# Ten-litre crop-spraying drone

**Who and why**
- For contractors who spray small fields for hire, and the dealers who repair for them.
- A battery hexacopter that replaces a knapsack sprayer. It travels between fields in a van or on a trailer.

**Work**
- 10 litres of spray; 22 minutes in the air on one charge, over a flight that empties the tank.
- At least 2 l/min, over a 4 m swath from 2 m above the crop.
- Lift at least twice its full weight; land under control after one motor fails.
- Give the pilot a forward view, also at dusk. Sense obstacles and height above the crop.

**Size and handling**
- At most 20 kg with batteries and an empty tank, for two people to carry.
- At most 2.2 m across the turning propellers.
- Packed for transport, it fits a 950 mm circle and 700 mm of height. Packing and battery changes need no tools.
- Stands on a 15° slope; survives flat landings at three times its full weight.

**Must fit**
- Two of the contractors' packs: 22.2 V, 25.2 Ah, 300 A peak, 90 x 208 x 67 mm, 2.8 kg each.
- Standard flat-fan spray tips.

**Environment**
- 0 to 45 °C, dust, daily rinsing, and farm chemicals that attack bare aluminium.

**Business**
- 200 a year.
- Cost to make: at most €3,500 without batteries.
- The maker is a mid-sized farm-equipment firm with its own machining, sheet-metal, welding, printing and assembly shops. Regional suppliers cast, forge, stamp, extrude, mould plastics and rubber, lay up composites, coat metal, and build electronics.

---

**What the field asks of it**

1. **Load cases.** I allow 17.8 kg with packs, so 27.8 kg full, or 273 N. Each of six rotors hovers at 45 N. I size propellers and arms for 105 N each. A landing at three times full weight is 820 N.

2. **Room for the rotors.** Motors stand 680 mm from the centre and from each other. Propellers of 606 mm leave 74 mm between neighbouring discs and span 1,966 mm. If one motor stops and its opposite is throttled back, four still give 420 N.

**Getting 2 m into a van**

3. **Arms drop like an umbrella.** Folding sideways loses. The pins lie 320 mm from the centre, so they are also 320 mm apart, and a 360 mm arm would lay its motor on the next hinge. Dropped, the arms hang beside the legs. The aircraft then fits an 820 mm circle, and the motor pods clear the ground by 73 mm.

4. **The hinge carries lift on a wall, not on its lock.** Full thrust gives 105 N x 0.36 m = 38 N m. The raised tongue butts on a wall 44 mm above the pin, so wall and pin see 860 N. The 5 mm stainless pin works in double shear at 22 MPa. A hand-turned sleeve with an M35 x 1.5 thread draws the joint tight on a cone. No tool is needed.

5. **The motor lead passes inside the hinge.** A retractile coil in the fixed stub takes up the slack of each fold. Acetal liners keep the lead off metal edges.

**A body made of flat sheet and tube**

6. **Two 2 mm plates, 50 mm apart.** A moulded load-bearing shell would need a large tool for 200 bodies a year. Routed plates need none. Two clamps, 51 mm apart, hold each stub. At full thrust the outer one sees 105 x 575 / 51 = 1.2 kN.

7. **Phenolic laminate for plates, stubs and arms.** Carbon would be stiffer, but costs several times more, and the €3,500 aim decides. Bending at the outer clamp is 55 N m. On a 35/32 mm tube that gives 55,000 / 1,268 = 43 MPa. What the laminate bears, wet and under repeated load, isn't shown; its supplier must state it before release. The price is flex: with a modulus near 7 GPa, I estimate that the rotor tilts by 2° in hover and 5° at full thrust.

**Drives**

8. **Direct drive.** The 180 rpm/V winding gives 0.053 N m per ampere.

| | Needs | Has |
|---|---|---|
| Hover, 4,350 rpm | 1.1 N m | 1.5 N m rated |
| Full thrust, 6,500 rpm | 2.6 N m | 2.6 N m, at the controller's supply limit; 3 N m peak below 5,500 rpm, with 57 A of its 60 A |

Each controller limits its supply to 48 A. Six draw 288 A, and pump and regulator 2 A more: 290 A of the packs' 300 A. So the limit may run over by 3% at most, which the controllers' supplier must confirm.

9. **Hinged blades of PA6-GF30.** They fold along the arm, and rotation straightens them. A blade pulls about 2 kN at 6,500 rpm: 34 MPa on its 8 mm bush (2,040 / (8 x 7.5)) and 22 MPa across its eye.

10. **The pod is drained, not sealed.** The controller is potted, and its finned lid cools it through a pad. Drain slots work with the arm raised or hanging.

**Ten litres between the legs**

11. **Tank low, packs on top.** The polyethylene tank holds 11 litres to the brim and hangs between four legs in rubber bushes. The packs lie on its deck, under two straps, and come out to the rear, over a low lip. A blow mould would cost too much for 200 tanks, so the tank is rotationally moulded; its threads are turned and spin-welded on.

12. **Legs splayed by 20°, on 500 mm skids.** A landing puts 205 N on the average leg. With the mass centre 19 mm forward, a front leg takes 205 x (1 + 19/72) = 259 N, and bending at the shoe's mouth is 259 x 146 = 38 N m. An 18/14 mm aluminium tube then sees 104 MPa. Each leg stands on a shoulder in its shoe, so its clamp need not carry the landing. It also brings 259 x 162 = 42 N m to the body. The 2 mm plate alone would see about 240 MPa even if 130 mm on both sides of the shoe shared it, more than the laminate bears. So an 8 mm aluminium crossbar lies between plate and shoes, and joins left to right. Its 21 mm waist, which leaves the clamps' screws free, sees 42,000 / 224 = 188 MPa, against a yield strength of at least 240 MPa. The two inner screws of each front shoe pull about 580 N each.

13. **No liquid on aluminium.** Tank, acetal outlet and manifold, stainless tails and plastic hoses carry it. A bought 5 l/min pump feeds four nozzles, under the side and rear motors. Size 015 tips pass 4 x 0.59 x √(3.5/3) = 2.5 l/min at 3.5 bar.

14. **Power and signals.** The packs join in series on one board in the body. Each arm has one lead, with power and signal, behind a fast 60 A fuse on that board, which carries the controller's 48 A. Without it, the packs' 300 A would heat the 3.3 mm² cores of a shorted lead by 90 °C in 1.6 s; at five times its rating, the fuse opens well before that. A regulator feeds the controller, radio, camera, two lamps and both radars. The leads of terrain radar, pump, flow meter and antenna pass tight grommets in the lower plate; hoses run outside the arms and bow at the hinge.

**Making**

- Plates, controller tray and radar shelf: routed laminate, so flat, with round corners in their openings.
- Stubs, arms, mast and nozzle bars: sawn laminate tube. Legs and skids: sawn aluminium tube.
- Hinge halves, lock sleeves, leg shoes and tank mounts: aluminium extrusions, finished by machining.
- Stub clamps, crossbars, pods, lids, hubs and hub plates: milled aluminium. Motor bases, bells, nozzle feet and posts: turned aluminium.
- Shafts, hinge pins and blade bushes: turned stainless steel.
- Blades: injection moulded, 1,200 of each hand a year. Side covers: one moulded shape, used four times, with 0.7° of draft.
- Nose and tail covers, camera housing, mast clamp, skid tees and shelf clips: printed nylon. Most are needed only 200 or 400 times a year, and the tees' crossing bores would need slides in a mould.
- Canopy: vacuum-formed ABS, with a drafted skirt.
- Filler neck, cap and outlet boss: turned polyethylene. Outlet nut, spigot and lead liners: turned acetal. Manifold: sawn and drilled acetal.
- Battery tray and pump bracket: cut and bent aluminium sheet.
- Seals, lead bushes, pads and the cap's tether: cut from sheet. Foot sleeves and the hoses in the nozzle bars: cut to length.
- Power board: heavy copper, made and lacquered by a supplier.
- Bought: stators and magnet rings, bearings, controllers, pump, flow meter, radars, radio, camera, connectors, fuses, nozzles and fasteners.

**Assembly and service**

1. Fit crossbars, legs, board, flight controller and lower clamp halves to the lower plate.
2. Set in the lower side covers and lay in the stubs, each on its lower locking screw; add caps, the other covers and the upper plate; then tighten the clamps through the plate.
3. Build up the tank with pump and outlet, and hang it on the legs. Fit skids and terrain radar.
4. Build each outer arm on the bench, pin it to its stub and thread its lead.
5. Fit antenna, radio, canopy and packs, and the propellers last.

Four screws open a pod, and its plugs part without soldering. Blades are replaced only as matched pairs.

**Check against the brief**

| Target | Verdict |
|---|---|
| 10 litres | Met: 11 to the brim |
| 22 minutes | To be tested: 2,650 W x 0.37 h = 981 Wh of 1,119 Wh |
| 2 l/min | To be tested: 2.5 if the pump, rated 5 l/min open, holds 3.5 bar at that flow |
| 4 m swath | To be tested; fans alone reach 7 m in still air |
| Twice full weight | 630 / 273 = 2.3 by estimate; to be tested |
| One motor out | Enough thrust: four motors at 68 N each, with 1.7 N m and 32 A, above the steady ratings of motor (1.5 N m) and controller (30 A) but below their peaks. How long they bear that must be worked out; control to be tested |
| View, light, sensing | Camera, lamps and two radars fitted; range to be tested |
| 20 kg | 17.8 kg estimated, perhaps 0.6 kg too low; to be weighed |
| 2.2 m span | Met: 1.97 m |
| 950 mm circle, 700 mm high | Height met: 600 mm. Circle: 820 mm once the blades are strapped, but the straps are still to be drawn |
| No tools for packing and packs | Packs met: straps and plugs. Packing: sleeves turn by hand; open until hinge catches and blade straps are designed |
| 15° slope | Met: 21°, even with the mass centre taken at 600 mm height and 19 mm forward |
| Three-times landing | To be tested; by the sums above, legs and crossbars hold |
| Given packs and tips | Met: the tray is 181 mm wide for two 90 mm packs, with 211 mm between its lips for their 208 mm; the nozzle caps hold standard 110-015 tips |
| Heat, dust, rinsing, chemicals | To be tested |
| €3,500 | Not costed; a priced parts list is needed before release |

**Trade-offs and open points**

- Flexible arms may disturb the flight control; that is the first thing to test. If they do, stubs and arms must be of carbon.
- Folded rotors can swing, as nothing on the aircraft holds them. Swung out level, a blade needs a circle of 2 x √(398² + 303²) = 1,000 mm. So six hook-and-loop straps must come in the box: each ties both blades to their arm, and comes off before the arm is raised.
- The hinge has no buffer, so an arm must be lowered by hand. A spring catch on each hinge must hold the raised arm once its sleeve is drawn back, until one hand supports the arm and the other frees the catch. Its form, spring and release are to be worked out.
- The battery plugs are the only isolator, and the aircraft has no stop button. So a guarded switch on the handset stops all rotors, and nobody has to reach between them for the plugs. Whether the buyer also wants a button on the aircraft is still to be asked.
- The tank mounts hold by friction; the splayed legs keep them from sliding.

**Not yet in the model that follows**

- Release waits for the hinge catches and the six blade straps.

design.py (build123d, millimetres) builds the pieces and their assembly, and ends with product, the parts list, where each made piece names the folder of its shop programs. Its other words: bodies: what moves as one, the first standing still; joins: how the copies of a body hold; joints: a tree, each at 0 in the pose drawn; stops: copies that meet at the end of a range; cables: drawn only; order: each copy with the way it comes from, and how far; show: about six seconds of the product at work; carries: the load of its use; yearly: how many are made in a year; spec: the ratings, loads, sizes and flows of such a product; drives: what moves each axis; tools: tool points with their payload; balances: it walks, flies, swims or balances. Part 1 of 4:

FILE: design.py
"""Ten-litre spraying hexacopter with umbrella-folding arms, folded for transport."""

from functools import cache
from math import cos, pi, radians, sin, tan

from build123d import *


# Frame and arms. Along an arm, x runs outward from the fold pin and z is up in flight.
AXIS_Z = 497                      # stub axes above the floor
ARM_ANGLES = range(0, 360, 60)
SPRAY_ARMS = (0, 1, 2, 3)         # side and rear arms carry nozzles
PIVOT_R, DROP, ARM, FOLD = 320, 32, 360, 90
STUB_D, STUB_BORE, STUB_FROM = 35, 32, 95
TUBE_D, TUBE_BORE = 28, 25
GLUE = 0.1                        # play of a bonded seat

# Centre body
PLATE, GAP = 2, 50
FLOOR_Z, ROOF_Z = AXIS_Z - GAP / 2, AXIS_Z + GAP / 2
BELLY_Z, TOP_Z = FLOOR_Z - PLATE, ROOF_Z + PLATE
FACET_R, FACET_HALF, NOTCH = 166, 36, (132, 68)
CLAMP_RS, CLAMP_T, CLAMP_W, CLAMP_BOLT, CLAMP_SLIT, CLAMP_THREAD = (105, 156), 8, 52, 21.5, 0.4, 11
CAP_SEAT_Z, CAP_SCREW, CAP_THREAD, ROOT_PIN, BOLT_WAY = 8, 12, 7, 4, 6.5
STANDOFFS = [(sx * x, sy * y) for x, y in ((76, 44), (27, 130)) for sx in (1, -1) for sy in (1, -1)]
POST_D, POST_THREAD, POST_STUD, POST_RELIEF = 6, 8, 7, 1.8
HATCH_R, PLUG_BAY = 72, (94, 36)  # opening of the upper plate, with a bay over each motor plug
GROMMETS, GROMMET_D = [(132, -48), (-132, -48)], 12
GROMMET_LEADS = {"pump": (1, -1.8, 4), "meter": (1, 2.4, 2.5), "antenna": (-2.6, 0, 2.5)}  # x, y and diameter in the grommet
DRAINS = [(sx * 95, sy * 34) for sx in (1, -1) for sy in (1, -1)]
AERIALS, AERIAL_L = [(40, 125), (-40, 125)], 48  # under the belly, behind the packs
COVER_WALL, COVER_DRAFT, COLLAR_D, COLLAR_L, BOSS_D, PILOT = 2, 0.7, 41, 9, 9, 2.3
SIDE_BOSS, END_BOSS = (114, 100), (38, 156)
SEAL_W, SEAL_T, SEAL_SQUEEZE = 4.5, 4, 1.3  # closed-cell foam
CANOPY_Z, CANOPY_WALL, CANOPY_DRAFT, BEVEL_Z, DIMPLE_Z, DIMPLE_D = TOP_Z + SEAL_T - SEAL_SQUEEZE, 1.6, 3, 18.5, 20, 8
RIDGE = [(-175, 18), (-89, 45), (-44, 59), (5, 68), (57, 65), (101, 51), (140, 33), (175, 15)]

# Nose: camera, lamps and obstacle radar
CAMERA_Z, LAMP_X, LAMP_D, LENS_D, EYE_L, LENS_BARREL = 534, 36, 14, 12, 14, (8, 6)
CAMERA_FRONT, CAMERA_NECK, CAMERA_SCREWS = 36, (46, 12), [(x, -56) for x in (-18, 18)]
BEZEL, BEZEL_PROUD, BEZEL_LIP = [(24.5, -19), (46, -19), (51, 8), (41, 18), (22, 8)], 3, (2, 1.5)
NOSE_LEAD_Z, NOSE_RADAR, NOSE_RADAR_Z, NOSE_RADAR_SCREWS = 503, (66, 14, 66), 469, [(x, -78) for x in (-15, 15)]
RADAR_LEAD_Z = -39                # from the lens axis

# Boards and battery sockets
BOARD_R, BOARD_T, BOARD_LIFT, BOARD_HOLES = 68, 1.6, 8, [(sx * 35, sy * 20) for sx in (1, -1) for sy in (1, -1)]
BOARD_Z, TRAY_POST = FLOOR_Z + BOARD_LIFT, 16
TRAY_Z, TRAY, CONTROLLER, DAMPING = BOARD_Z + BOARD_T + TRAY_POST, (80, 76), (48, 72, 18), 3
SOCKET, SOCKET_R, SOCKET_PINS, PLUG_L, PLUG_GRIP = (16, 16, 8), 62, 3.6, 14, 0.08
INLET_XS, INLET_Y, VOLTS = (-15, -5, 5, 15), 57, 44.4
MAIN_SOCKET, MAIN_X, MAIN_POLE, MAIN_SCREW, MAIN_SEAT, MAIN_PLUG_L = (20, 17, 35), 16, 8, 12, 4, 24
RECEIVER, REGULATOR, MODULE_Y = (41, 51, 13), (40, 50, 15), 110
SIGNAL_PLUG, SIGNAL_MOUTH = (4, 9, 7), 5
ARM_FUSE, ARM_FUSE_R = (12, 8, 5), 40

# Arm lead
LEAD_D, LEAD_GRIP, LEAD_SLIT, BUNG_T, BUNG_Z, TIE_W = 7, 6.5, 0.2, 6, -10.5, 3.6
COIL, COIL_TURNS, COIL_TAILS = (125, 250), 6, (STUB_FROM - TIE_W - 1, 280)   # drawn out, as the arm hangs
LINER_D, LINER_SEAT, LINER_BORE = 22, 7, 18.2                                # passes the motor plug

# Fold hinge
PIN_D, PIN_PLAY, CLIP_GROOVE = 5, 0.04, 0.75
PIN_FLOAT = 0.5                   # under the clip: the ears, as extruded and anodised, may be 0.35 over their width
SOCKET_D, SOCKET_END, SOCKET_FLOOR, SOCKET_SCREW, GLUE_HOLES = 39, -62, -16, -35, 9.5
FLANGE_W, FLANGE_BACK, FLANGE_FACE, EAR_BACK, EAR_LOW = 40, -3.5, 4.5, -14.5, -38
EAR_ROUND, EAR_PANEL, EAR_PANEL_DEEP, EAR_LEAD_IN = (4, 3), [(-5, -27), (-12.5, -22.5), (-12.5, -34.5), (-5, -34.5)], 0.8, (0.5, -12)
COLLAR_SUNK, FLANGE_BLEND, FLANGE_HOLES, FLANGE_HOLE = 0.2, 3, [(0.5, y) for y in (-15.5, 15.5)], (2, 3)
HOOD_D, HOOD_END, HOOD_EDGE, LOCK_M, LOCK_PITCH, LOCK_THREAD = 33.2, 48.5, -5, 35, 1.5, (8.5, 17.5)
TONGUE_D, TONGUE_PLAY, TONGUE_BORE, TONGUE_END, TONGUE_NECK, SPIGOT_END = 28.8, 0.4, 20, 62, TUBE_D, 98
LUG_T, LUG_W, HEEL, KEEL_D, TONGUE_SCREW = 10, 27, 14.5, 32.8, 70
LUG_WINDOW, WEB_T = (11, 22), 3   # room for the hose elbow
CONE_TIP, CONE_ANGLE = 31.6, 15   # hood and keel end in one cone, which the sleeve draws together
# Raised, the tongue's end butts on the socket's back wall, 44 above the pin, while the hood is still 0.2 clear: wall and pin carry the lift,
# 860 N at full thrust and 1360 N at the 60 N m proof. The hood only holds the sleeve, which draws the tongue against that wall.
SLOT_W, SLOT_BACK, CABLE_WAY, WAY_CHAMFER = TONGUE_D + TONGUE_PLAY, -LUG_T / 2, TONGUE_BORE, 1.2
SLEEVE_D, SLEEVE_L, SLEEVE_FLUTES, SLEEVE_PARKED, SLEEVE_LOCKED = 41, 52.5, 20, 78, 6.2   # locked on the cone, 1.2 short of the lug
RING_BORE, RING_CORD, RING_AT, RING_SQUEEZE = 27, 2.5, 48.2, 0.1   # greased; it only stops rattle
ELBOW_Z, BARB_D, ELBOW_SEAT = -39.3, 6.5, 6.4

# Drive pod and motor, about the rotor's axis
POD_D, POD_LOW, POD_HIGH, POD_ROOM, DECK = 64, -11, 8, 58, (2.5, 5.5)
NECK_D, NECK_END, NECK_FLOOR, NECK_LUG, NECK_SCREWS, NECK_LOCK = 33, -66, -38, (47, 10), (-61.5, -53), -56
NECK_SCREW_Y, NECK_STEP, CHIN = 19.8, -33.5, -20
LEAD_WAY, LEAD_WAY_L, LEAD_Z, LEAD_BUSH_T = (21, 10.5), 13, -4, 8  # passes the motor plug
BUSH_SWELL = 1.4                  # of a slit bush over its way: a tenth of squeeze is left when the slit has shut
# The motor's seat, the controller's room and the tube each drain at their lowest place, folded or raised
DRAIN_W, DRAIN_ANGLES, WEEP_D, WEEP_DEEP, WEEP_TOP = 6, (-45, 0, 45), 4, 1.5, -10.5
SAW_D, SAW_W, SAW_AT = 40, 1.5, (-50, 32)
LID_T, FIN_H, FIN_D, FIN_SLOTS, FIN_GAP, LID_SCREW_R = 2, 5, 40, (-13, -6.5, 6.5, 13), 3.4, 28.2
FIN_ANGLE, LID_CHAMFER = 45, 1.2
LID_ANGLES, BASE_ANGLES = (60, 120, 240, 300), (45, 135, 225, 315)
BASE_SCREW_R, LID_BOSS = 15.5, 7.6
PHASE_X, PHASE_YS, PHASE_LEAD, PHASE_WAY = 23, (-5, 0, 5), 2.5, (21, 9)  # the way passes the phase plug
PHASE_PLUG, PHASE_NOSE = (11, 20, 8), (7, 17, 6)
ESC_D, ESC_H, ESC_NOTCH, ESC_SEAT, ESC_INLET, ESC_BAY = 56, 10, 11, 18, (20, 12), (4, 25)
ESC_PAD, ESC_PAD_SQUEEZE = 1, 0.2
ESC_Z = POD_LOW + ESC_PAD - ESC_PAD_SQUEEZE
SHAFT_D, BEARING_D, BEARING_W, BEARING_ZS = 8, 19, 6, (8, 21)  # 698
BEARING_SEAT, SHAFT_SEAT = BEARING_D - 0.01, SHAFT_D + 0.006  # M7 and k5
FLOAT_SEAT, PRELOAD_GAP, SHAFT_SHORT = BEARING_D + 0.01, 0.8, 0.5  # the upper outer ring slides in H7, on a wave spring
STATOR_D, STATOR_BORE, STATOR_Z, STACK, WINDING = 56, 24, 11.5, 15, 2.5
CAN_BORE, CAN_Z, BELL_Z, BELL_TOP, WINDOWS, WINDOW_W = 61, 9, 30, 34, 12, 5.4
BOSS_PILOT, POD_PILOT, LID_THREAD, SHAFT_THREAD = 10, STATOR_BORE + 0.05, 8, 9

# Propeller
HUB, HUB_FLOOR, HUB_BLOCK, HUB_SCREW, BLADE_Y = (76, 23), 8, 17, (7.5, 4.5), 20
HUB_FOOT, HUB_SEAT, HUB_CHAMFER = 5.5, 3.5, 0.8
# A blade pulls 2 kN at 6500 rpm: 22 MPa across its eye and 34 MPa on the bush, which is seated in hub and plate, so that the bolt only clamps.
BLADE_T, SHIM_T, BUSH_D, BUSH_BORE, HUB_PLATE_T, SHANK_W = 7.5, 0.5, 8, 4.2, 3.5, 2 * BLADE_Y - HUB_BLOCK
BUSH_SEATS = (2, 1.5)             # in the hub and in the plate
SHANK_T, EYE_GROOVE, EYE_GROOVE_DEEP = 5.5, (13.4, 18), 1.8   # the eye is cored from both faces, under its shims
WAVE_GAP = 0.6                    # for each blade's wave spring
HUB_H = HUB_FLOOR + BLADE_T + 2 * SHIM_T + WAVE_GAP
BLADE_Z = BELL_TOP + HUB_FLOOR + SHIM_T + BLADE_T / 2
# Blade stations: span, leading edge, trailing edge, pitch angle, thickness, camber
BLADE_ROWS = [(18, 10, -9.5, 0, 5.6, 0), (40, 11.2, -20, 11, 5, 0.4), (60, 12.5, -28, 15.5, 4.5, 1), (80, 13, -31, 15.3, 4.1, 1.3), (100, 12.8, -30, 13.8, 3.9, 1.3),
              (125, 12.1, -27.5, 11.8, 3.6, 1.3), (150, 11.4, -24.8, 10.4, 3.3, 1.2), (175, 10.6, -22, 9.2, 3, 1.1), (200, 9.7, -19.3, 8.3, 2.7, 1),
              (225, 8.6, -16.6, 7.6, 2.4, 0.8), (245, 7.6, -14.4, 7.2, 2.1, 0.7), (265, 6.4, -12.1, 6.8, 1.8, 0.6), (283, 5, -10, 6.5, 1.6, 0.5)]
BLADE_LAND, BLADE_GATE = 0.9, 0.6 - SHANK_W / 2

# Nozzle bars, downward from the rotor's axis
FOOT_Z, FOOT_D, FOOT_SCREW, BAR_D, BAR_BORE = POD_LOW - LID_T - FIN_H, 38, 16, 15, 12
FOOT_T, FOOT_L, FOOT_SPIGOT, FOOT_INLET, BAR_L, NOZZLE_L = 4.5, 46, 18, 42, 88, 34
# An elbow and a hose take the liquid through foot and bar, which stay dry
ELBOW_BODY, FOOT_BORE, FOOT_SLOT, HOSE_D, HOSE_BORE, HOSE_SOCKET = 7, 9, 6.6, 8, 6, 10

# Landing gear
LEG_D, LEG_BORE, SKID_BORE, LEG_Y, SPLAY = 18, 14, 16, 72, 20
SKID_X, SKID_L, FOAM_D, FOAM_BORE, FOAM_L = 267, 500, 33, 17.4, 157
SKID_Z = FOAM_D / 2
CROSSBAR, CROSSBAR_WAIST = (248, 34, 8), (168, 13)    # the waist's length, and its depth on the outer side
LEG_SPAN = (BELLY_Z - CROSSBAR[2] - SKID_Z) / cos(radians(SPLAY))   # skid axis to the crossbar, along the leg
LEG_TOP_X = SKID_X - LEG_SPAN * sin(radians(SPLAY))
LEG_FROM, LEG_SHORT = 11, 8
LEG_SEAT, LEG_LEAD_IN, SHOE_CORE = LEG_D + 0.1, 0.6, 15   # bored, for tube as drawn and anodised; the leg stands on a shoulder in its shoe
SHOE_THREAD = 7
RING_D, PINCH_X, PINCH_W, PINCH_SLIT, PINCH_END, PINCH_NOTCH = 25, 15.7, 12, 1.6, 19.5, (13, 7)
SHOE, SHOE_L, SHOE_FLANGE, SHOE_SCREWS, SHOE_PINCH = (39, 34), 46, 16, [(x, y) for x in (-13, 13) for y in (-12.5, 12.5)], (-24, -39)
TEE_D, TEE_L, TEE_H, TEE_SCREW, TEE_RIM, TEE_BOSS, SKID_HOLE = 24, 36, 40, (13.5, 33), (26, 2), (7, 14), 3.2
CLIP_AT, CLIP_L, CLIP_PINCH = 42, 28, (6, 22)
SHELF_Z, SHELF_SCREW_X, GROUND_RADAR, GROUND_RADAR_X = 46, -230, (62, 76, 16), -181
GROUND_RADAR_SCREWS = [(x, y) for x in (-25, 25) for y in (-32, 32)]
MAST_X, MAST_FROM, MAST_L = 214, 29, 54

# Tank, about the middle of its deck
DECK_Z, TANK_WALL, TANK_ROUND = 329, 3, 9
FILLER_Y, FILLER_Z, FILLER_LEAN, FILLER_R = -225, 4, 8, 71
FILLER_M, FILLER_PITCH, FILLER_H, FILLER_MOUTH, FILLER_SEAT = 110, 3, 27.5, 94, 100
SUMP_Y, SUMP_Z, SUMP_M, SUMP_PITCH, SUMP_MOUTH, SUMP_SEAT, FUNNEL_Z = -92, -207, 48, 3, 25, 32, -184
PUMP_BAY_Z, KEEL_Z, GROOVE_W, GROOVE_DEEP, GRIP, GRIP_DEEP = -146, -171, 66, 10, (82, 60), 17
MOUNT_AT, MOUNT_L, MOUNT_REACH, MOUNT_SCREW, MOUNT_PINCH, MOUNT_FLANGE = 272, 32, 27, 19, 8, 4
DAMPER_D, DAMPER_WAIST, DAMPER_BORE, DAMPER_GAP, DAMPER_SQUEEZE = 14, 11, 7, 3, 0.5   # a rubber bush on each side of the flange, round a sleeve
INSERT_SEAT, INSERT_FLANGE, INSERT_D, INSERT_L, INSERT_LIP, INSERT_THREAD = 12, 16, 8, 12.5, 2, 11
CAP_D, CAP_H, CAP_T, CAP_FLUTES, VENT_R, VENT_DEEP = 129, 32, 4.4, 18, 56, 2
VENT_UNDERCUT, VALVE_STEM, VALVE_D, AIR_HOLE, AIR_HOLE_R = 0.5, 3, 13, 2, 4
GASKET_T, SQUEEZE, CAP_GASKET_T, CAP_SQUEEZE = 2, 0.4, 3, 1
TETHER_T, TETHER_W, TETHER_OUT, TETHER_ARCH, TETHER_BEND, TETHER_RING = 1.5, 19, 85, 13, 12, (FILLER_M + 12, FILLER_M - 3)
TETHER_LUGS, TETHER_LUG = [(x, -75, -1) for x in (-16, 11)], (10, 5)
BUTTON_NECK, BUTTON_HEAD, BUTTON_HOLE = (6, 1.8), (10, 1.5), 6.5
NUT_D, NUT_H = 57, 19
SUCTION_D, BARB_L = 10.5, 14
SPIGOT_T, SPIGOT_L, SPIGOT_D, SPIGOT_PILOT = 3, 30, 18, (SUMP_MOUTH - 0.4, 4)
SPIGOT_PORT, PORT_FACE, PORT_LUG_L, NUT_HOLE = 17, 14, 26, 34   # a lug behind the stem, with a flat face for the suction tail
SUCTION_M, SUCTION_STUD, SUCTION_THREAD, SUCTION_CORD, SUCTION_GROOVE = 10, 7, 9.5, 1.5, (13.8, 1.15)
COCK_M, COCK_THREAD, COCK_L = 8, 8, 16

# Battery
PACK, PACK_X, PAD_T, SHEET = (90, 208, 67), 45.5, 4, 1.5
PACK_Z = DECK_Z + INSERT_LIP + SHEET + PAD_T
BATTERY_SCREWS, LIP_H, STRAP_Y, STRAP = [(x, y) for x in (-60, 60) for y in (-65, 65)], 14, 14, (20, 1.2)

BRACKET_Z = DECK_Z + PUMP_BAY_Z - INSERT_LIP - SHEET
BRACKET, BRACKET_FRONT, BRACKET_DOWN = (100, 132), -36, 60
BRACKET_SCREWS = [(x, y) for x in (-29, 29) for y in (-22, 52)]
PUMP_Y, PUMP_SCREWS, METER_AT, METER_SCREWS = 15, [(x, y) for x in (-10, 14) for y in (-32, 32)], (-15, 80), (-12, 12)
MANIFOLD, MANIFOLD_Z, MANIFOLD_SCREW, MANIFOLD_PORT, MANIFOLD_INLET = (152, 16, 22), 133, (30, -8), 64, -54
MANIFOLD_WALL, PORT_THREAD, TAIL_THREAD = 9.5, 7, 6
MANIFOLD_Y = BRACKET_FRONT - MANIFOLD_WALL

CLEAR = {3: 3.4, 4: 4.5, 5: 5.5, 6: 6.6}
CORE = {3: 2.5, 4: 3.3, 5: 4.2, 6: 5, 8: 6.8, 10: 8.5}
PITCH = {3: 0.5, 4: 0.7, 5: 0.8, 6: 1, 8: 1.25, 10: 1.5}
DRILL_POINT = 0.3                 # its length, in diameters
UP, DOWN, RIGHT, LEFT, BACK, FRONT = (0, 0, 1), (0, 0, -1), (1, 0, 0), (-1, 0, 0), (0, 1, 0), (0, -1, 0)
ON_BASE = (Align.CENTER, Align.CENTER, Align.MIN)


def polar(r, angle, across=0):
    a = radians(angle)
    return (r * cos(a) - across * sin(a), r * sin(a) + across * cos(a))


def aimed(at, way):
    """A place whose z axis points along way."""
    return Plane(origin=at, z_dir=way).location


HALF_OUTLINE = [polar(FACET_R, -60, -FACET_HALF), polar(FACET_R, -60, FACET_HALF), (NOTCH[0], -NOTCH[1]), (FACET_R, -FACET_HALF)]
HALF_OUTLINE += [(x, -y) for x, y in reversed(HALF_OUTLINE)]
OUTLINE = HALF_OUTLINE + [(-x, y) for x, y in reversed(HALF_OUTLINE)]
NOSE_X, NOSE_Y = HALF_OUTLINE[0]


# Features that many pieces share; each works on the part being built.

def peg(points, way, d, length, mode=Mode.ADD):
    with Locations(*[aimed(p, way) for p in points]):
        Cylinder(d / 2, length, align=ON_BASE, mode=mode)


def holes(points, way, d, depth):
    peg(points, way, d, depth, Mode.SUBTRACT)


def tapped(points, way, m, depth):
    """A blind thread, with its core hole three pitches deeper."""
    holes(points, way, m, depth)
    holes(points, way, CORE[m], depth + 3 * PITCH[m])


def block(xs, ys, zs, mode=Mode.ADD):
    with Locations((sum(xs) / 2, sum(ys) / 2, sum(zs) / 2)):
        Box(abs(xs[1] - xs[0]), abs(ys[1] - ys[0]), abs(zs[1] - zs[0]), mode=mode)


def outline(points, plane=Plane.XY, r=0):
    with BuildSketch(plane) as s:
        with BuildLine():
            Polyline(*points, close=True)
        make_face()
        if r:
            fillet(s.vertices(), r)
    return s.sketch


def turned(profile, axis=Axis.Z, mode=Mode.ADD):
    """Revolves a closed row of (diameter, station)."""
    if axis == Axis.X:
        revolve(outline([(s, d / 2) for d, s in profile]), axis, mode=mode)
    else:
        revolve(outline([(d / 2, s) for d, s in profile], Plane.XZ), axis, mode=mode)


def solid_of(profile):
    """Closes a row of (diameter, station) along the axis."""
    return [(0, profile[0][1]), *profile, (0, profile[-1][1])]


def lifted(points, z):
    return [(x, y, z) for x, y in points]


def tube(d, bore, length):
    with BuildPart() as p:
        Cylinder(d / 2, length, align=ON_BASE)
        Cylinder(bore / 2, length, align=ON_BASE, mode=Mode.SUBTRACT)
    return p.part


def facet(a, b, c):
    """The plane through three corners, counter-clockwise seen from outside."""
    return Plane(origin=a, z_dir=(Vector(b) - Vector(a)).cross(Vector(c) - Vector(a)))


def faceted(planes, inset=0):
    """The body behind these planes and their mirror images in x."""
    with BuildPart() as p:
        Box(900, 900, 900)
        for plane in planes:
            o, n = plane.origin, plane.z_dir
            for side in (1, -1) if abs(n.X) > 1e-6 else (1,):
                split(bisect_by=Plane((side * o.X, o.Y, o.Z), z_dir=(side * n.X, n.Y, n.Z)).offset(-inset), keep=Keep.BOTTOM)
    return p.part.solid()


def softened(planes, r, inset=0):
    """A faceted body with all its edges rounded."""
    with BuildPart() as p:
        add(faceted(planes, r))
        offset(amount=r - inset, kind=Kind.ARC)
    return p.part.solid()


# Centre body

def body_plan(inset=0, z=0):
    with BuildSketch(Plane.XY.offset(z)) as s:
        Polygon(*OUTLINE, align=None)
        if inset:
            offset(amount=-inset, kind=Kind.INTERSECTION)
    return s.sketch


CANOPY_SCREWS = [polar(CLAMP_RS[1], a) for a in ARM_ANGLES]
CLAMP_HOLES = [polar(r, a, side * CLAMP_BOLT) for a in ARM_ANGLES for r in CLAMP_RS for side in (1, -1)]
CAP_HOLES = [polar(r, a, side * CAP_SCREW) for a in ARM_ANGLES for r in CLAMP_RS for side in (1, -1)]
COVER_HOLES = [(sx * x, sy * y) for x, y in (SIDE_BOSS, END_BOSS) for sx in (1, -1) for sy in (1, -1)]
SHOE_HOLES = [(sx * (LEG_TOP_X + x), sy * LEG_Y + y) for sx in (1, -1) for sy in (1, -1) for x, y in SHOE_SCREWS]
# The two clamps carry a stub's 60 N m as a couple; two screws through the inner one pin it against roll and pull
LOCK_HOLES = [polar(CLAMP_RS[0], a) for a in ARM_ANGLES]
LOWER_HOLES = {CLEAR[3]: CLAMP_HOLES + COVER_HOLES + STANDOFFS + BOARD_HOLES + DRAINS, CLEAR[4]: SHOE_HOLES + LOCK_HOLES}
UPPER_HOLES = {CLEAR[3]: CAP_HOLES + COVER_HOLES + STANDOFFS, CLEAR[4]: LOCK_HOLES + CANOPY_SCREWS}


def centre_plate(drilled):
    with BuildPart() as p:
        extrude(body_plan(), PLATE)
        for d, points in drilled.items():
            holes(lifted(points, 0), UP, d, PLATE)
    return p.part


def make_lower_plate():
    with BuildPart() as p:
        add(centre_plate(LOWER_HOLES))
        holes(lifted(GROMMETS, 0), UP, GROMMET_D, PLATE)
        holes(lifted(AERIALS, 0), UP, CLEAR[6], PLATE)
    return p.part


def make_upper_plate():
    with BuildPart() as p:
        add(centre_plate(UPPER_HOLES))
        holes(lifted(CLAMP_HOLES, 0), UP, BOLT_WAY, PLATE)  # the clamp bolts go in through the plate
        with BuildSketch() as hatch:
            RegularPolygon(HATCH_R, 6, major_radius=False, rotation=30)
            with PolarLocations(0, 6):
                Rectangle(*PLUG_BAY, align=(Align.MIN, Align.CENTER))
            fillet(hatch.vertices(), 6)
        extrude(amount=PLATE, mode=Mode.SUBTRACT)
    return p.part


def make_side_cover():
    """The upper or lower half of a side wall, drafted from the stubs' plane; each screw boss is tied to the wall by a rib."""
    bosses, swell = [(SIDE_BOSS[0], side * SIDE_BOSS[1]) for side in (1, -1)], 0.4
    with BuildPart() as p:
        with BuildSketch() as wall:
            add(body_plan())
            add(body_plan(COVER_WALL + swell), mode=Mode.SUBTRACT)
            split(bisect_by=Plane.YZ.offset(NOSE_X + 0.2))
            with Locations(*bosses):
                Circle(3.3)
                Rectangle(7, COVER_WALL, align=(Align.MIN, Align.CENTER))
        extrude(wall.sketch, GAP / 2, dir=UP, taper=COVER_DRAFT)
        for a in (-60, 0, 60):
            way = (*polar(1, a), 0)
            peg([(*polar(FACET_R - 1, a), 0)], way, COLLAR_D, COLLAR_L + 2)
            holes([(*polar(FACET_R - 5, a), 0)], way, STUB_D + 0.5, 2 * COLLAR_L)
            split(bisect_by=Plane((*polar(FACET_R + COLLAR_L, a), 0), z_dir=(*polar(1, a), tan(radians(COVER_DRAFT)))), keep=Keep.BOTTOM)
        split(bisect_by=Plane.XY)
        with Locations(*lifted(bosses, 0)):
            Cone(2, 1.8, GAP / 2 - 11, align=ON_BASE, mode=Mode.SUBTRACT)
        with Locations(*lifted(bosses, GAP / 2 - 8.5)):
            Cone(PILOT / 2 - 0.05, PILOT / 2 + 0.05, 8.5, align=ON_BASE, mode=Mode.SUBTRACT)
    return p.part


def end_cover():
    """Nose or tail wall: its outer face on y = 0, the body toward +y."""
    with BuildPart() as p:
        block((-NOSE_X, NOSE_X), (0, COVER_WALL), (-GAP / 2, GAP / 2))
        bosses = [(side * END_BOSS[0], -NOSE_Y - END_BOSS[1]) for side in (1, -1)]
        peg(lifted(bosses, -GAP / 2), UP, BOSS_D, GAP)
        holes(lifted(bosses, -GAP / 2), UP, PILOT, 10)
        holes(lifted(bosses, GAP / 2), DOWN, PILOT, 10)
    return p.part


def make_nose_cover():
    with BuildPart() as p:
        add(end_cover())
        holes([(x, 0, z + CAMERA_Z - AXIS_Z) for x, z in CAMERA_SCREWS], BACK, CLEAR[3], COVER_WALL)
        with BuildSketch(Plane.XZ):
            with Locations((0, NOSE_LEAD_Z - AXIS_Z - 3)):
                RectangleRounded(22, 16, 4)  # leads of camera, lamps and radar
        extrude(amount=-COVER_WALL, mode=Mode.SUBTRACT)
    return p.part


MAIN_SCREWS = [x + side * MAIN_SCREW for x in (MAIN_X, -MAIN_X) for side in (1, -1)]


def make_tail_cover():
    with BuildPart() as p:
        add(end_cover())
        block((-32, 32), (0, MAIN_SEAT), (-21, 21))  # seat of the two battery sockets
        for x in (MAIN_X, -MAIN_X):
            with Locations((x, 0, 0)):
                Box(MAIN_SOCKET[1] + 0.6, 2 * MAIN_SEAT, MAIN_SOCKET[2] + 0.6, mode=Mode.SUBTRACT)
        holes([(x, 0, 0) for x in MAIN_SCREWS], BACK, CLEAR[3], MAIN_SEAT)
    return p.part


def make_canopy_seal():
    with BuildPart() as p:
        extrude(body_plan(), SEAL_T)
        extrude(body_plan(SEAL_W), SEAL_T, mode=Mode.SUBTRACT)
        holes(lifted(COVER_HOLES, 0), UP, 6, SEAL_T)
    return p.part


def canopy_body(inset=0, below=0):
    """The canopy as a solid: a drafted skirt under a low deck, two faceted shoulders and an arched ridge."""
    lean, ground = tan(radians(CANOPY_DRAFT)), Plane((0, 0, -30), z_dir=DOWN)
    front, top = facet((52, -162, 21), (128, -34, 40), (62, 0, 52)), facet((62, 0, 52), (128, -34, 40), (128, 36, 38))
    rear, tail = facet((62, 15, 51.5), (128, 36, 38), (62, 162, 22)), facet((62, 15, 53), (62, 162, 19), (0, 162, 19))
    brow = facet((0, -162, 21.5), (62, -162, 21.5), (62, 0, 55))
    deck = [ground, facet((166, -36, 21), (166, 36, 21), (130, 0, 25)), facet((52, -162, 21), (114, -126, 22), (40, -110, 26)),
            facet((114, 126, 21), (52, 162, 21), (40, 110, 26)), Plane((0, 0, 26))]
    wide = [ground, front, brow, top, rear, tail, facet((114, -128, 24), (135, -40, 24), (128, -34, 40)), facet((135, -40, 24), (135, 40, 24), (128, 36, 38)),
            facet((135, 42, 24), (98, 72, 24), (128, 36, 38))]
    narrow = [ground, top, rear, tail, facet((103, 50, 24), (97, 142, 24), (96, 58, 38)), Plane((0, 20, 0), z_dir=FRONT)]
    flanks = [ground, facet((52, -162, 21), (63, -10, 50), (59, -10, 68)), facet((63, 10, 50), (63, 160, 50), (59, 10, 68))]
    with BuildPart() as ridge:
        with BuildSketch(Plane.YZ):
            with BuildLine():
                Spline(*[(y, z - inset * 1.04) for y, z in RIDGE])
                Polyline((RIDGE[-1][0], RIDGE[-1][1] - inset * 1.04), (RIDGE[-1][0], -25), (RIDGE[0][0], -25), (RIDGE[0][0], RIDGE[0][1] - inset * 1.04))
            make_face()
        extrude(amount=80, both=True)
        add(faceted(flanks, inset), mode=Mode.INTERSECT)
        fillet([e for e in ridge.edges().filter_by(GeomType.LINE, reverse=True) if e.center().Z > 20 and abs(e.center().X) > 40], 3 - inset)
    with BuildPart() as dimple:
        with BuildSketch(Plane.XY.offset(DIMPLE_Z - inset)):
            SlotCenterToCenter(20, DIMPLE_D + 1.2 * inset)
        extrude(amount=9 + inset, taper=-33)
    with BuildPart() as p:
        for planes in (deck, wide, narrow):
            add(faceted(planes, inset))
        add(ridge.part)
        skirt = [(-below, 0), (BEVEL_Z - 0.3 * inset, 0), (BEVEL_Z - 0.3 * inset + 18, 12), (75, 12)]
        loft([body_plan(inset + z * lean + bevel, z) for z, bevel in skirt], ruled=True, mode=Mode.INTERSECT)
        with PolarLocations(CLAMP_RS[1] + 10, 6):
            add(dimple.part, mode=Mode.SUBTRACT)
    return p.part


def make_canopy():
    with BuildPart() as p:
        add(canopy_body())
        add(canopy_body(CANOPY_WALL, below=2), mode=Mode.SUBTRACT)
        holes(lifted(CANOPY_SCREWS, DIMPLE_Z), DOWN, CLEAR[3], 3)
    return p.part


def make_camera_housing():
    """Its back on y = 0, the lens axis on z = 0; a bezel with a drip lip stands round each lamp. The hollow neck takes the leads down and carries the radar."""
    (w, t), front = CAMERA_NECK, CAMERA_FRONT - BEZEL_PROUD
    face = [(-46, -19), (46, -19), (51, 9), (42, 21), (-42, 21), (-51, 9)]
    with BuildPart() as p:
        extrude(outline(face, Plane.XZ), front, dir=FRONT)
        split(bisect_by=facet((-42, -front, 4), (42, -front, 4), (0, 4 - front, 21)), keep=Keep.BOTTOM)
        split(bisect_by=facet((42, 0, 12), (-42, 0, 12), (0, -10, 21)), keep=Keep.BOTTOM)
        for side in (1, -1):
            extrude(outline([(side * x, z) for x, z in BEZEL], Plane.XZ.offset(CAMERA_FRONT)), 10, dir=BACK)
            (x0, z), (x1, _) = BEZEL[:2]
            block((side * x0, side * x1), (-CAMERA_FRONT - BEZEL_LIP[0], -front), (z, z + BEZEL_LIP[1]))
            block((side * (w / 2 - 4), side * w / 2), (-2 * t, -t), (NOSE_RADAR_Z + NOSE_RADAR[2] / 2 - CAMERA_Z, -19))
        block((-w / 2, w / 2), (-t, 0), (-86, -19))
        block((-43, 43), (-CAMERA_FRONT + 10, -COVER_WALL), (-16, 10), Mode.SUBTRACT)
        block((-11, 11), (-t + COVER_WALL, -COVER_WALL), (-46, -16), Mode.SUBTRACT)
        block((-11, 11), (-t + COVER_WALL, 0), (-46, -20), Mode.SUBTRACT)
        with BuildSketch(Plane.XZ.offset(t)):
            with Locations((0, RADAR_LEAD_Z)):
                RectangleRounded(SIGNAL_PLUG[1] + 3, SIGNAL_PLUG[2] + 2, 1.5)  # passes the radar's plug, and the radar covers it
        extrude(amount=-COVER_WALL, mode=Mode.SUBTRACT)
        peg([(0, -CAMERA_FRONT, 0)], BACK, LENS_D + 4, 8)
        holes([(0, -CAMERA_FRONT, 0)], BACK, LENS_D + 2 * GLUE, 10)
        holes([(x, -CAMERA_FRONT, 0) for x in (LAMP_X, -LAMP_X)], BACK, LAMP_D + 2 * GLUE, EYE_L + 1)
        holes([(x, 0, z) for x, z in CAMERA_SCREWS], FRONT, PILOT, 10)
        holes([(x, 0, z) for x, z in NOSE_RADAR_SCREWS], FRONT, CLEAR[3], t)
    return p.part


# Tank

FILLER = Pos(0, FILLER_Y, FILLER_Z) * Rot(FILLER_LEAN, 0, 0)
LEGS = [Pos(sx * SKID_X, sy * LEG_Y, SKID_Z) * Rot(0, 0, 90 - 90 * sx) * Rot(0, -SPLAY, 0) for sx in (1, -1) for sy in (-1, 1)]
MOUNTS = [leg * Pos(0, 0, MOUNT_AT) for leg in LEGS]
MOUNT_WALL = MOUNT_REACH + DAMPER_GAP + INSERT_LIP
IN_TANK = Pos(0, 0, -DECK_Z)
# Each insert stands on the tank's skin, its z axis pointing out.
MOUNT_INSERTS = [IN_TANK * m * aimed((-MOUNT_WALL, side * MOUNT_SCREW, 0), RIGHT) for m in MOUNTS for side in (1, -1)]
DECK_INSERTS = [Pos(x, y, 0) for x, y in BATTERY_SCREWS]
BAY_INSERTS = [aimed((x, y, PUMP_BAY_Z), DOWN) for x, y in BRACKET_SCREWS]
INSERTS = MOUNT_INSERTS + DECK_INSERTS + BAY_INSERTS


CHIN_PLANE = Plane((0, -257, -65), x_dir=RIGHT, z_dir=(0, -0.8, -1))   # the slope under the filler


def tank_body(inset=0):
    """The tank as a solid; inset by the wall, it is the room inside."""
    cheek = Plane((70, -232, 0), z_dir=(1.43, -1, 0))
    hull = [Plane.XY, CHIN_PLANE.offset(-1), Plane((126, 0, 0), z_dir=(cos(radians(SPLAY)), 0, sin(radians(SPLAY)))), Plane((155, 0, 0), z_dir=RIGHT),
            cheek, Plane((0, -256, 0), z_dir=FRONT), Plane((150, 115, 0), z_dir=(0.75, 1, 0)),
            Plane((0, 124, 0), z_dir=BACK), Plane((0, 100, 0), z_dir=(0, 1.3, 1)), Plane((155, 0, -106), z_dir=(0.1, 0, -1))]
    bay = [Plane((0, 0, -60)), CHIN_PLANE.offset(-2.2), cheek.offset(-8), Plane((54, 0, PUMP_BAY_Z), z_dir=(1, 0, -0.9)),
           Plane((100, 0, 0), z_dir=RIGHT), Plane((0, 0, PUMP_BAY_Z), z_dir=DOWN), Plane((0, 68, PUMP_BAY_Z), z_dir=(0, 1, -0.7)), Plane((0, 105, 0), z_dir=BACK)]
    keel = [Plane((0, 0, -60)), CHIN_PLANE.offset(1.5), Plane((0, -208, 0), z_dir=FRONT), Plane((68, 0, KEEL_Z), z_dir=(1, 0, -0.12)), Plane((0, 0, KEEL_Z), z_dir=DOWN),
            Plane((0, -56, KEEL_Z), z_dir=(0, 1, -0.7))]
    funnel = [Plane((0, 0, KEEL_Z + 14)), Plane((0, 0, FUNNEL_Z), z_dir=DOWN), Plane((30, 0, FUNNEL_Z), z_dir=(1, 0, -1.3)), Plane((55, 0, 0), z_dir=RIGHT),
              *[Plane((0, SUMP_Y + side * 26, FUNNEL_Z), z_dir=(0, side, -0.4)) for side in (1, -1)]]
    ramp = [Plane(FILLER).offset(-1), Plane((0, 0, -30), z_dir=DOWN), Plane((0, -240, 0), z_dir=FRONT), cheek.offset(-2), Plane((100, 0, 0), z_dir=RIGHT), Plane((0, -120, 0), z_dir=BACK),
            *[Plane(FILLER * Rot(0, 0, a) * Pos(0, FILLER_R - 3, 0) * Rot(-35, 0, 0)) for a in (0, -40, -80)]]
    groove = [Plane((0, 0, -GROOVE_DEEP), z_dir=DOWN), Plane((0, 0, 60)), Plane((200, 0, 0), z_dir=RIGHT),
              Plane((0, GROOVE_W / 2, 0), z_dir=(0, 1, -0.6)), Plane((0, -GROOVE_W / 2, 0), z_dir=(0, -1, -0.6))]
    with BuildPart() as pocket:
        for deep, grow in ((-inset, 0.52 * inset), (20, 14 + 1.22 * inset)):
            with BuildSketch(Plane.YZ.offset(deep)):
                RectangleRounded(55 + 2 * grow, 40 + 2 * grow, 5 + grow)
        loft(ruled=True)
    with BuildPart() as neck:
        with Locations(Pos(0, FILLER_Y - 5, -170) * Rot(0, 0, 90)):
            Cylinder(FILLER_R - inset, 210, align=ON_BASE)
        split(bisect_by=Plane(FILLER).offset(-inset), keep=Keep.BOTTOM)
        split(bisect_by=CHIN_PLANE.offset(-inset), keep=Keep.BOTTOM)
        fillet(neck.edges().filter_by(GeomType.ELLIPSE), 5 - inset)
    with BuildPart() as grip:
        with BuildSketch(CHIN_PLANE.offset(GRIP[1] - GRIP_DEEP)):
            Ellipse(GRIP[0] + 1.2 * inset, GRIP[1] + inset)
            split(bisect_by=Plane.XZ)
        revolve(axis=Axis(CHIN_PLANE.offset(GRIP[1] - GRIP_DEEP).origin, RIGHT))
    with BuildPart() as p:
        for planes in (hull, keel, bay, ramp):
            add(softened(planes, TANK_ROUND, inset))
        add(softened(funnel, 4, inset))
        add(neck.part)
        if not inset:  # two solid lugs flank the cap's tether
            peg([(FILLER * Pos(lug)).position for lug in TETHER_LUGS], RIGHT, *TETHER_LUG)
        add(grip.part, mode=Mode.SUBTRACT)
        add(softened(groove, 5, -inset), mode=Mode.SUBTRACT)
        with Locations(*[IN_TANK * m * Pos(-MOUNT_WALL, 0, 0) for m in MOUNTS]):
            add(pocket.part, mode=Mode.SUBTRACT)
    return p.part


def make_insert():
    """The brass thread in a boss."""
    with BuildPart() as p:
        peg([(0, 0, INSERT_LIP)], DOWN, INSERT_D, INSERT_L)
        holes([(0, 0, INSERT_LIP)], DOWN, 5, INSERT_THREAD)
    return p.part


def make_tank_boss():
    """A closed polyethylene cup, fused into the wall by spin-welding."""
    with BuildPart() as p:
        turned(solid_of([(INSERT_SEAT - 1, -INSERT_L), (INSERT_SEAT, 0.5 - INSERT_L), (INSERT_SEAT, 0), (INSERT_FLANGE, 0), (INSERT_FLANGE, INSERT_LIP)]))
        holes([(0, 0, INSERT_LIP)], DOWN, INSERT_D, INSERT_L)
    return p.part


def make_tank():
    """Holds 11 litres to the brim."""
    with BuildPart() as p:
        add(tank_body())
        add(tank_body(TANK_WALL), mode=Mode.SUBTRACT)
        with Locations(FILLER):
            Cylinder(FILLER_SEAT / 2, 12, mode=Mode.SUBTRACT)
        holes([(0, SUMP_Y, FUNNEL_Z)], UP, SUMP_SEAT, 5)
        with Locations(*INSERTS):
            Cylinder(INSERT_SEAT / 2, 2 * TANK_WALL + 2, mode=Mode.SUBTRACT)
    return p.part


# Turned pieces are rows of (diameter, station).
CAP_IN = CAP_H - CAP_T
BUTTON_TOP = CAP_H + BUTTON_NECK[1] + BUTTON_HEAD[1]
CAP_OUTSIDE = [(CAP_D - 1, 0), (CAP_D, 0.5), (CAP_D, CAP_H - 1.5), (CAP_D - 3, CAP_H)]
BUTTON = [(BUTTON_NECK[0], CAP_H), (BUTTON_NECK[0], CAP_H + BUTTON_NECK[1]), (BUTTON_HEAD[0], CAP_H + BUTTON_NECK[1]), (BUTTON_HEAD[0], BUTTON_TOP - 0.8), (BUTTON_HEAD[0] - 1.6, BUTTON_TOP)]
CAP_INSIDE = [(FILLER_M + 1, 0), (FILLER_M, 0.5), (FILLER_M, CAP_IN - 8), (FILLER_M + 0.6, CAP_IN - 8), (FILLER_M + 0.6, CAP_IN)]
CAP_SEAT = FILLER_H + CAP_GASKET_T - CAP_SQUEEZE - CAP_IN     # the cap's rim above the filler's shoulder
VENT_ANGLES, VENT_HOLE_R = (90, 210, 330), 32
VALVES = [polar(VENT_HOLE_R, a) for a in VENT_ANGLES]
AIR_HOLES = [polar(VENT_HOLE_R, a, side * AIR_HOLE_R) for a in VENT_ANGLES for side in (1, -1)]
NUT_OUTSIDE = [(NUT_D - 1, 0), (NUT_D, 0.5), (NUT_D, NUT_H - 0.5), (NUT_D - 1, NUT_H)]
NUT_INSIDE = [(NUT_HOLE, 0), (NUT_HOLE, 3), (SUMP_M + 0.6, 3), (SUMP_M + 0.6, 9), (SUMP_M, 9), (SUMP_M, NUT_H - 0.5), (SUMP_M + 1, NUT_H)]
SPIGOT_OUTSIDE = [(14, -SPIGOT_L), (15, 0.5 - SPIGOT_L), (15, 1.5 - SPIGOT_L), (SPIGOT_D, -PORT_LUG_L), (SPIGOT_D, -SPIGOT_T), (44, -SPIGOT_T), (44, 0), (SPIGOT_PILOT[0], 0), SPIGOT_PILOT]
SPIGOT_INSIDE = [(22, SPIGOT_PILOT[1]), (22, -1.5), (CORE[COCK_M], -1.5), (CORE[COCK_M], -SPIGOT_L)]
FILLER_OUTSIDE = [(FILLER_SEAT - 1, -TANK_WALL), (FILLER_SEAT, 0.5 - TANK_WALL), (FILLER_SEAT, 0), (FILLER_M - 4, 0), (FILLER_M - 4, 5), (FILLER_M, 5),
                  (FILLER_M, FILLER_H - 2), (FILLER_M - 4, FILLER_H)]
SUMP_L = FUNNEL_Z - SUMP_Z
SUMP_OUTSIDE = [(SUMP_M - 4, 0), (SUMP_M, 2), (SUMP_M, 13), (SUMP_M - 4, 13), (SUMP_M - 4, 19), (SUMP_M, 19), (SUMP_M, SUMP_L), (SUMP_SEAT, SUMP_L),
                (SUMP_SEAT, SUMP_L + TANK_WALL - 0.5), (SUMP_SEAT - 1, SUMP_L + TANK_WALL)]


def make_filler_neck():
    with BuildPart() as p:
        turned([*FILLER_OUTSIDE, (FILLER_MOUTH, FILLER_H), (FILLER_MOUTH, -TANK_WALL)])
    return p.part


def make_outlet_boss():
    """Like the filler neck, turned and spin-welded under the funnel"""
    with BuildPart() as p:
        turned([*SUMP_OUTSIDE, (SUMP_MOUTH, SUMP_L + TANK_WALL), (SUMP_MOUTH, 0)])
    return p.part


def vent_field(angle, z, inset=0):
    """One of the cap's three segments."""
    with BuildSketch(Plane.XY.offset(z)) as s:
        Circle(VENT_R)
        Polygon(polar(4, angle), *[tuple(a + b for a, b in zip(polar(4, angle), polar(150, angle + t))) for t in (-60, 60)], align=None, mode=Mode.INTERSECT)
        fillet(s.vertices(), 9)
        if inset:
            offset(amount=-inset)
    return s.sketch


def make_filler_cap():
    """The tether swivels on the button. Under each segment, an umbrella valve lets air in and no liquid out."""
    with BuildPart() as p:
        turned([(0, CAP_IN), *reversed(CAP_INSIDE), *CAP_OUTSIDE, *BUTTON, (0, BUTTON_TOP)])
        holes([(*polar(CAP_D / 2 + 17.5, k * 360 / CAP_FLUTES), 0) for k in range(CAP_FLUTES)], UP, 40, CAP_H)
        for a in VENT_ANGLES:
            loft([vent_field(a, CAP_H - VENT_DEEP, -VENT_UNDERCUT), vent_field(a, CAP_H)], mode=Mode.SUBTRACT)
        holes(lifted(VALVES, CAP_IN), UP, VALVE_STEM, CAP_T)
        holes(lifted(AIR_HOLES, CAP_IN), UP, AIR_HOLE, CAP_T)
    return p.part


def make_vent_pad():
    """Open-cell foam that keeps dust off a vent valve; it is tucked under the dovetailed rim of its recess."""
    with BuildPart() as p:
        extrude(vent_field(90, 0, -VENT_UNDERCUT), VENT_DEEP)
    return p.part


def make_cap_gasket():
    return tube(FILLER_M - 1, FILLER_MOUTH + 1, CAP_GASKET_T)


TETHER_TOP = CAP_SEAT + CAP_H + TETHER_T / 2
TETHER_PATH = [(-FILLER_M / 2, TETHER_T / 2), (-TETHER_OUT, TETHER_T / 2), (-TETHER_OUT, TETHER_TOP + TETHER_ARCH), (-12, TETHER_TOP), (0, TETHER_TOP)]


def make_cap_tether():
    """Rubber: a ring that is stretched over the filler's thread, and a band that is buttoned to the cap. The band is 144 long; lifting the cap clear takes 121."""
    with BuildPart() as p:
        with BuildSketch(Plane.YZ):
            with BuildLine():
                FilletPolyline(*TETHER_PATH, radius=TETHER_BEND)
            trace(line_width=TETHER_T)
        extrude(amount=TETHER_W / 2, both=True)
        for z, (d, bore) in ((0, TETHER_RING), (TETHER_TOP - TETHER_T / 2, (TETHER_W, BUTTON_HOLE))):
            peg([(0, 0, z)], UP, d, TETHER_T)
            holes([(0, 0, z)], UP, bore, TETHER_T)
    return p.part


def make_outlet_nut():
    """Its rim is knurled, so that a wet glove gives the 3 N m that the gasket takes"""
    with BuildPart() as p:
        turned([*NUT_OUTSIDE, *reversed(NUT_INSIDE)])
    return p.part


def spigot_section():
    """The stem with its lug, which the nut passes over."""
    with BuildSketch(Plane.XY.offset(-PORT_LUG_L)) as s:
        Circle(SPIGOT_D / 2)
        Rectangle(SPIGOT_D, PORT_FACE, align=(Align.CENTER, Align.MIN))
    return s.sketch

def make_outlet_spigot():
    """Bored through to the drain cock at its foot; the pump draws from the side, through a tail that is screwed into the lug."""
    with BuildPart() as p:
        turned(solid_of(SPIGOT_OUTSIDE))
        extrude(spigot_section(), PORT_LUG_L - SPIGOT_T)
        turned(solid_of(SPIGOT_INSIDE), mode=Mode.SUBTRACT)
        holes([(0, 0, -SPIGOT_L)], UP, COCK_M, COCK_THREAD)
        tapped([(0, PORT_FACE, -SPIGOT_PORT)], FRONT, SUCTION_M, SUCTION_THREAD)
        with Locations(aimed((0, 0, -SPIGOT_PORT), FRONT)):
            Cone(CORE[SUCTION_M] / 2, 0, CORE[SUCTION_M] * DRILL_POINT, align=ON_BASE, mode=Mode.SUBTRACT)
    return p.part


def make_outlet_gasket():
    """Narrow, so that the nut squeezes it by hand."""
    return tube(SUMP_MOUTH + 6, SPIGOT_PILOT[0], GASKET_T)


def bent_strip(path, width, plane):
    """Sheet bent to a radius of one thickness, along the middle line path."""
    with BuildPart() as p:
        with BuildSketch(plane):
            with BuildLine():
                FilletPolyline(*path, radius=1.5 * SHEET)
            trace(line_width=SHEET)
        extrude(amount=width / 2, both=True)
    return p.part


TRAY_HALF = PACK[1] / 2 + 1.5
TRAY_W = 2 * PACK_X + PACK[0]


def make_battery_tray():
    y, z = TRAY_HALF + SHEET / 2, SHEET / 2
    with BuildPart() as p:
        add(bent_strip([(-y, LIP_H), (-y, z), (y, z), (y, LIP_H)], TRAY_W, Plane.YZ))
        holes(lifted(BATTERY_SCREWS, 0), UP, CLEAR[5], SHEET)
    return p.part


def make_battery_pad():
    with BuildPart() as p:
        with BuildSketch():
            RectangleRounded(TRAY_W - 4, PACK[1] - 4, 6)
        extrude(amount=PAD_T)
        holes(lifted(BATTERY_SCREWS, 0), UP, 12, PAD_T)
    return p.part


PUMP_HOLES = [(x, PUMP_Y + y) for x, y in PUMP_SCREWS]
MANIFOLD_HOLES = [(side * MANIFOLD_SCREW[0], MANIFOLD_SCREW[1]) for side in (1, -1)]
METER_HOLES = [(METER_AT[0] + x, METER_AT[1]) for x in METER_SCREWS]


def make_pump_bracket():
    """Its underside on z = 0; the leg at the front carries the manifold."""
    y, z = BRACKET_FRONT + SHEET / 2, SHEET / 2
    with BuildPart() as p:
        add(bent_strip([(y, -BRACKET_DOWN), (y, z), (BRACKET_FRONT + BRACKET[1], z)], BRACKET[0], Plane.YZ))
        holes(lifted(BRACKET_SCREWS, 0), UP, CLEAR[5], SHEET)
        holes(lifted(PUMP_HOLES + METER_HOLES, 0), UP, CLEAR[3], SHEET)
        holes([(x, BRACKET_FRONT, MANIFOLD_Z + z - BRACKET_Z) for x, z in MANIFOLD_HOLES], BACK, CLEAR[3], SHEET)
    return p.part


def make_manifold():
    """Acetal, as no aluminium may meet the liquid and the stainless tails. One inlet from above; the ends feed the side arms, the ports behind feed the rear arms. The bore lies on the x axis."""
    length, deep, high = MANIFOLD
    with BuildPart() as p:
        block((-length / 2, length / 2), (MANIFOLD_WALL - deep, MANIFOLD_WALL), (MANIFOLD_WALL - high, MANIFOLD_WALL))
        holes([(-length / 2, 0, 0)], RIGHT, CORE[8], length)
        holes([(-length / 2, 0, 0)], RIGHT, 8, PORT_THREAD)
        holes([(length / 2, 0, 0)], LEFT, 8, PORT_THREAD)
        holes([(x, 0, 0) for x in (MANIFOLD_PORT, -MANIFOLD_PORT)], BACK, 6, deep)
        holes([(MANIFOLD_INLET, 0, 0)], UP, 6, high)
        tapped([(x, MANIFOLD_WALL, z) for x, z in MANIFOLD_HOLES], FRONT, 3, POST_THREAD)
    return p.part


# Inside the body

CLAMP_SCREWS = [(0, CLAMP_BOLT), (0, -CLAMP_BOLT)]


def clamp_half():
    """Half a split clamp; the stub's axis is the x axis."""
    with BuildPart() as p:
        block((-CLAMP_T / 2, CLAMP_T / 2), (-CLAMP_W / 2, CLAMP_W / 2), (CLAMP_SLIT / 2, GAP / 2))
        holes([(-CLAMP_T / 2, 0, 0)], RIGHT, STUB_D, CLAMP_T)
    return p.part


def make_clamp_cap():
    with BuildPart() as p:
        add(clamp_half())
        holes(lifted(CLAMP_SCREWS, 0), UP, CLEAR[3], GAP / 2)
        holes(lifted(CLAMP_SCREWS, CAP_SEAT_Z), UP, 6, GAP / 2)
        tapped([(0, y, GAP / 2) for y in (CAP_SCREW, -CAP_SCREW)], DOWN, 3, CAP_THREAD)
        holes([(0, 0, 0)], UP, ROOT_PIN, GAP / 2)
    return p.part


def make_clamp_saddle():
    with BuildPart() as p:
        add(clamp_half())
        tapped(lifted(CLAMP_SCREWS, CLAMP_SLIT / 2), UP, 3, CLAMP_THREAD)
        tapped(lifted(CLAMP_SCREWS, GAP / 2), DOWN, 3, CLAMP_THREAD)
        holes([(0, 0, 0)], UP, ROOT_PIN, GAP / 2)
    return p.part


def post_outside(length):
    return [(POST_D - 0.6, 0), (POST_D, 0.3), (POST_D, length - 0.3), (POST_D - 0.6, length)]


def make_standoff():
    with BuildPart() as p:
        turned(solid_of(post_outside(GAP)))
        tapped([(0, 0, 0)], UP, 3, POST_THREAD)
        tapped([(0, 0, GAP)], DOWN, 3, POST_THREAD)
    return p.part


def make_tray_post():
    with BuildPart() as p:
        turned(solid_of(post_outside(TRAY_POST)))
        holes([(0, 0, 0)], UP, 3, TRAY_POST)
    return p.part


CANOPY_POST = CANOPY_Z - TOP_Z + DIMPLE_Z - CANOPY_WALL
CANOPY_POST_OUTSIDE = [(3, -POST_STUD), (ROOT_PIN, -POST_STUD + 0.5), (ROOT_PIN, -POST_RELIEF), (3, -POST_RELIEF), (3, 0), (POST_D, 0), *post_outside(CANOPY_POST)[2:]]


def make_canopy_post():
    with BuildPart() as p:
        turned(solid_of(CANOPY_POST_OUTSIDE))
        tapped([(0, 0, CANOPY_POST)], DOWN, 3, POST_THREAD)
    return p.part


BOARD_OUTLINE = [polar(BOARD_R / cos(radians(30)), a + 30) for a in ARM_ANGLES]


def make_power_board():
    with BuildPart() as p:
        extrude(outline(BOARD_OUTLINE), BOARD_T)
        holes(lifted(BOARD_HOLES, 0), UP, 3.2, BOARD_T)
        holes([(x, INLET_Y, 0) for x in INLET_XS], UP, 4.4, BOARD_T)
        holes([(*polar(SOCKET_R - SOCKET[0] / 2, a, side * SOCKET_PINS), 0) for a in ARM_ANGLES for side in (1, -1)], UP, 2.7, BOARD_T)
        with BuildSketch():
            with PolarLocations(SOCKET_R - SOCKET[0] / 2 + 3.65, 6):
                SlotOverall(2, 1, rotation=90)
        extrude(amount=BOARD_T, mode=Mode.SUBTRACT)
    return p.part


def make_controller_tray():
    with BuildPart() as p:
        with BuildSketch():
            RectangleRounded(*TRAY, 12)
        extrude(amount=PLATE)
        holes(lifted(BOARD_HOLES, 0), UP, CLEAR[3], PLATE)
    return p.part


def make_damping_pad():
    with BuildPart() as p:
        with BuildSketch():
            RectangleRounded(CONTROLLER[0] - 4, CONTROLLER[1] - 6, 4)
        extrude(amount=DAMPING)
    return p.part


# Arms

STUB_L = PIVOT_R + SOCKET_FLOOR - STUB_FROM
ARM_TUBE_L = ARM + NECK_FLOOR - TONGUE_END
SIDEWAYS = (BACK, FRONT)
# Holes in the tubes: (station, way, diameter). The screws in them are pins: they carry shear, and no pull.
STUB_HOLES = [*[(CLAMP_RS[0] - STUB_FROM, way, ROOT_PIN + 0.2) for way in (UP, DOWN)], *[(PIVOT_R + SOCKET_SCREW - STUB_FROM, way, 3.1) for way in SIDEWAYS]]
ARM_HOLES = [(ARM + NECK_LOCK - TONGUE_END, DOWN, 3.1), *[(TONGUE_SCREW - TONGUE_END, way, 3.1) for way in SIDEWAYS]]


def drilled_tube(d, bore, length, drilled):
    with BuildPart() as p:
        turned([(d, 0), (d, length), (bore, length), (bore, 0)], Axis.X)
        for x, way, hole in drilled:
            holes([(x, 0, 0)], way, hole, d)
    return p.part


def make_stub_tube():
    return drilled_tube(STUB_D, STUB_BORE, STUB_L, STUB_HOLES)


def make_arm_tube():
    return drilled_tube(TUBE_D, TUBE_BORE, ARM_TUBE_L, ARM_HOLES)


def make_stub_bung():
    """Slit, so that it goes round the lead; pressed into the stub, it closes on the lead and shuts the body to spray"""
    with BuildPart() as p:
        peg([(0, 0, 0)], UP, STUB_BORE + 0.8, BUNG_T)
        holes([(-BUNG_Z, 0, 0)], UP, LEAD_GRIP, BUNG_T)
        block((-BUNG_Z, STUB_BORE), (-LEAD_SLIT / 2, LEAD_SLIT / 2), (0, BUNG_T), Mode.SUBTRACT)
    return p.part


def on_cone(d, tip=HOOD_END):
    """Where the lock's cone has this diameter."""
    return d, tip - (d - CONE_TIP) / 2 / tan(radians(CONE_ANGLE))


# The thread runs out short of the hood's root, which has no groove.
HOOD_OUTSIDE = [(LOCK_M + 2, FLANGE_FACE), (LOCK_M, FLANGE_FACE + 1), (LOCK_M, LOCK_THREAD[1] - 0.9), (HOOD_D, LOCK_THREAD[1]), on_cone(HOOD_D), on_cone(CONE_TIP)]
LINER_LEAD_IN = 0.3
LINER_ROOM = [(LINER_D + 2 * LINER_LEAD_IN, 0), (LINER_D, LINER_LEAD_IN), (LINER_D, LINER_SEAT), (CABLE_WAY, LINER_SEAT)]   # from the face of either half
HOOD_INSIDE = [(SLOT_W, HOOD_END), (SLOT_W, SLOT_BACK), *[(d, SLOT_BACK - deep) for d, deep in LINER_ROOM]]
SOCKET_OUTSIDE = [(SOCKET_D - 0.8, SOCKET_END), (SOCKET_D, SOCKET_END + 0.4), (SOCKET_D, EAR_BACK)]
SOCKET_INSIDE = [(STUB_D + 1, SOCKET_END), (STUB_D + GLUE, SOCKET_END + 0.5), (STUB_D + GLUE, SOCKET_FLOOR), (CABLE_WAY + 2 * WAY_CHAMFER, SOCKET_FLOOR),
                 (CABLE_WAY, SOCKET_FLOOR + WAY_CHAMFER)]
STOP_Z = -DROP + LUG_T / 2


def flange_outline(x):
    w = FLANGE_W / 2
    return outline([(-w, EAR_LOW), (w, EAR_LOW), (w, w), (-w, w)], Plane.YZ.offset(x), r=3)


def ear_outline(x):
    """Behind the flange, the ears hang from a round collar."""
    w = FLANGE_W / 2
    with BuildSketch(Plane.YZ.offset(x)) as s:
        with BuildLine():
            FilletPolyline((-w, 0), (-w, EAR_LOW), (w, EAR_LOW), (w, 0), radius=3)
            ThreePointArc((w, 0), (0, w - COLLAR_SUNK), (-w, 0))
        make_face()
    return s.sketch
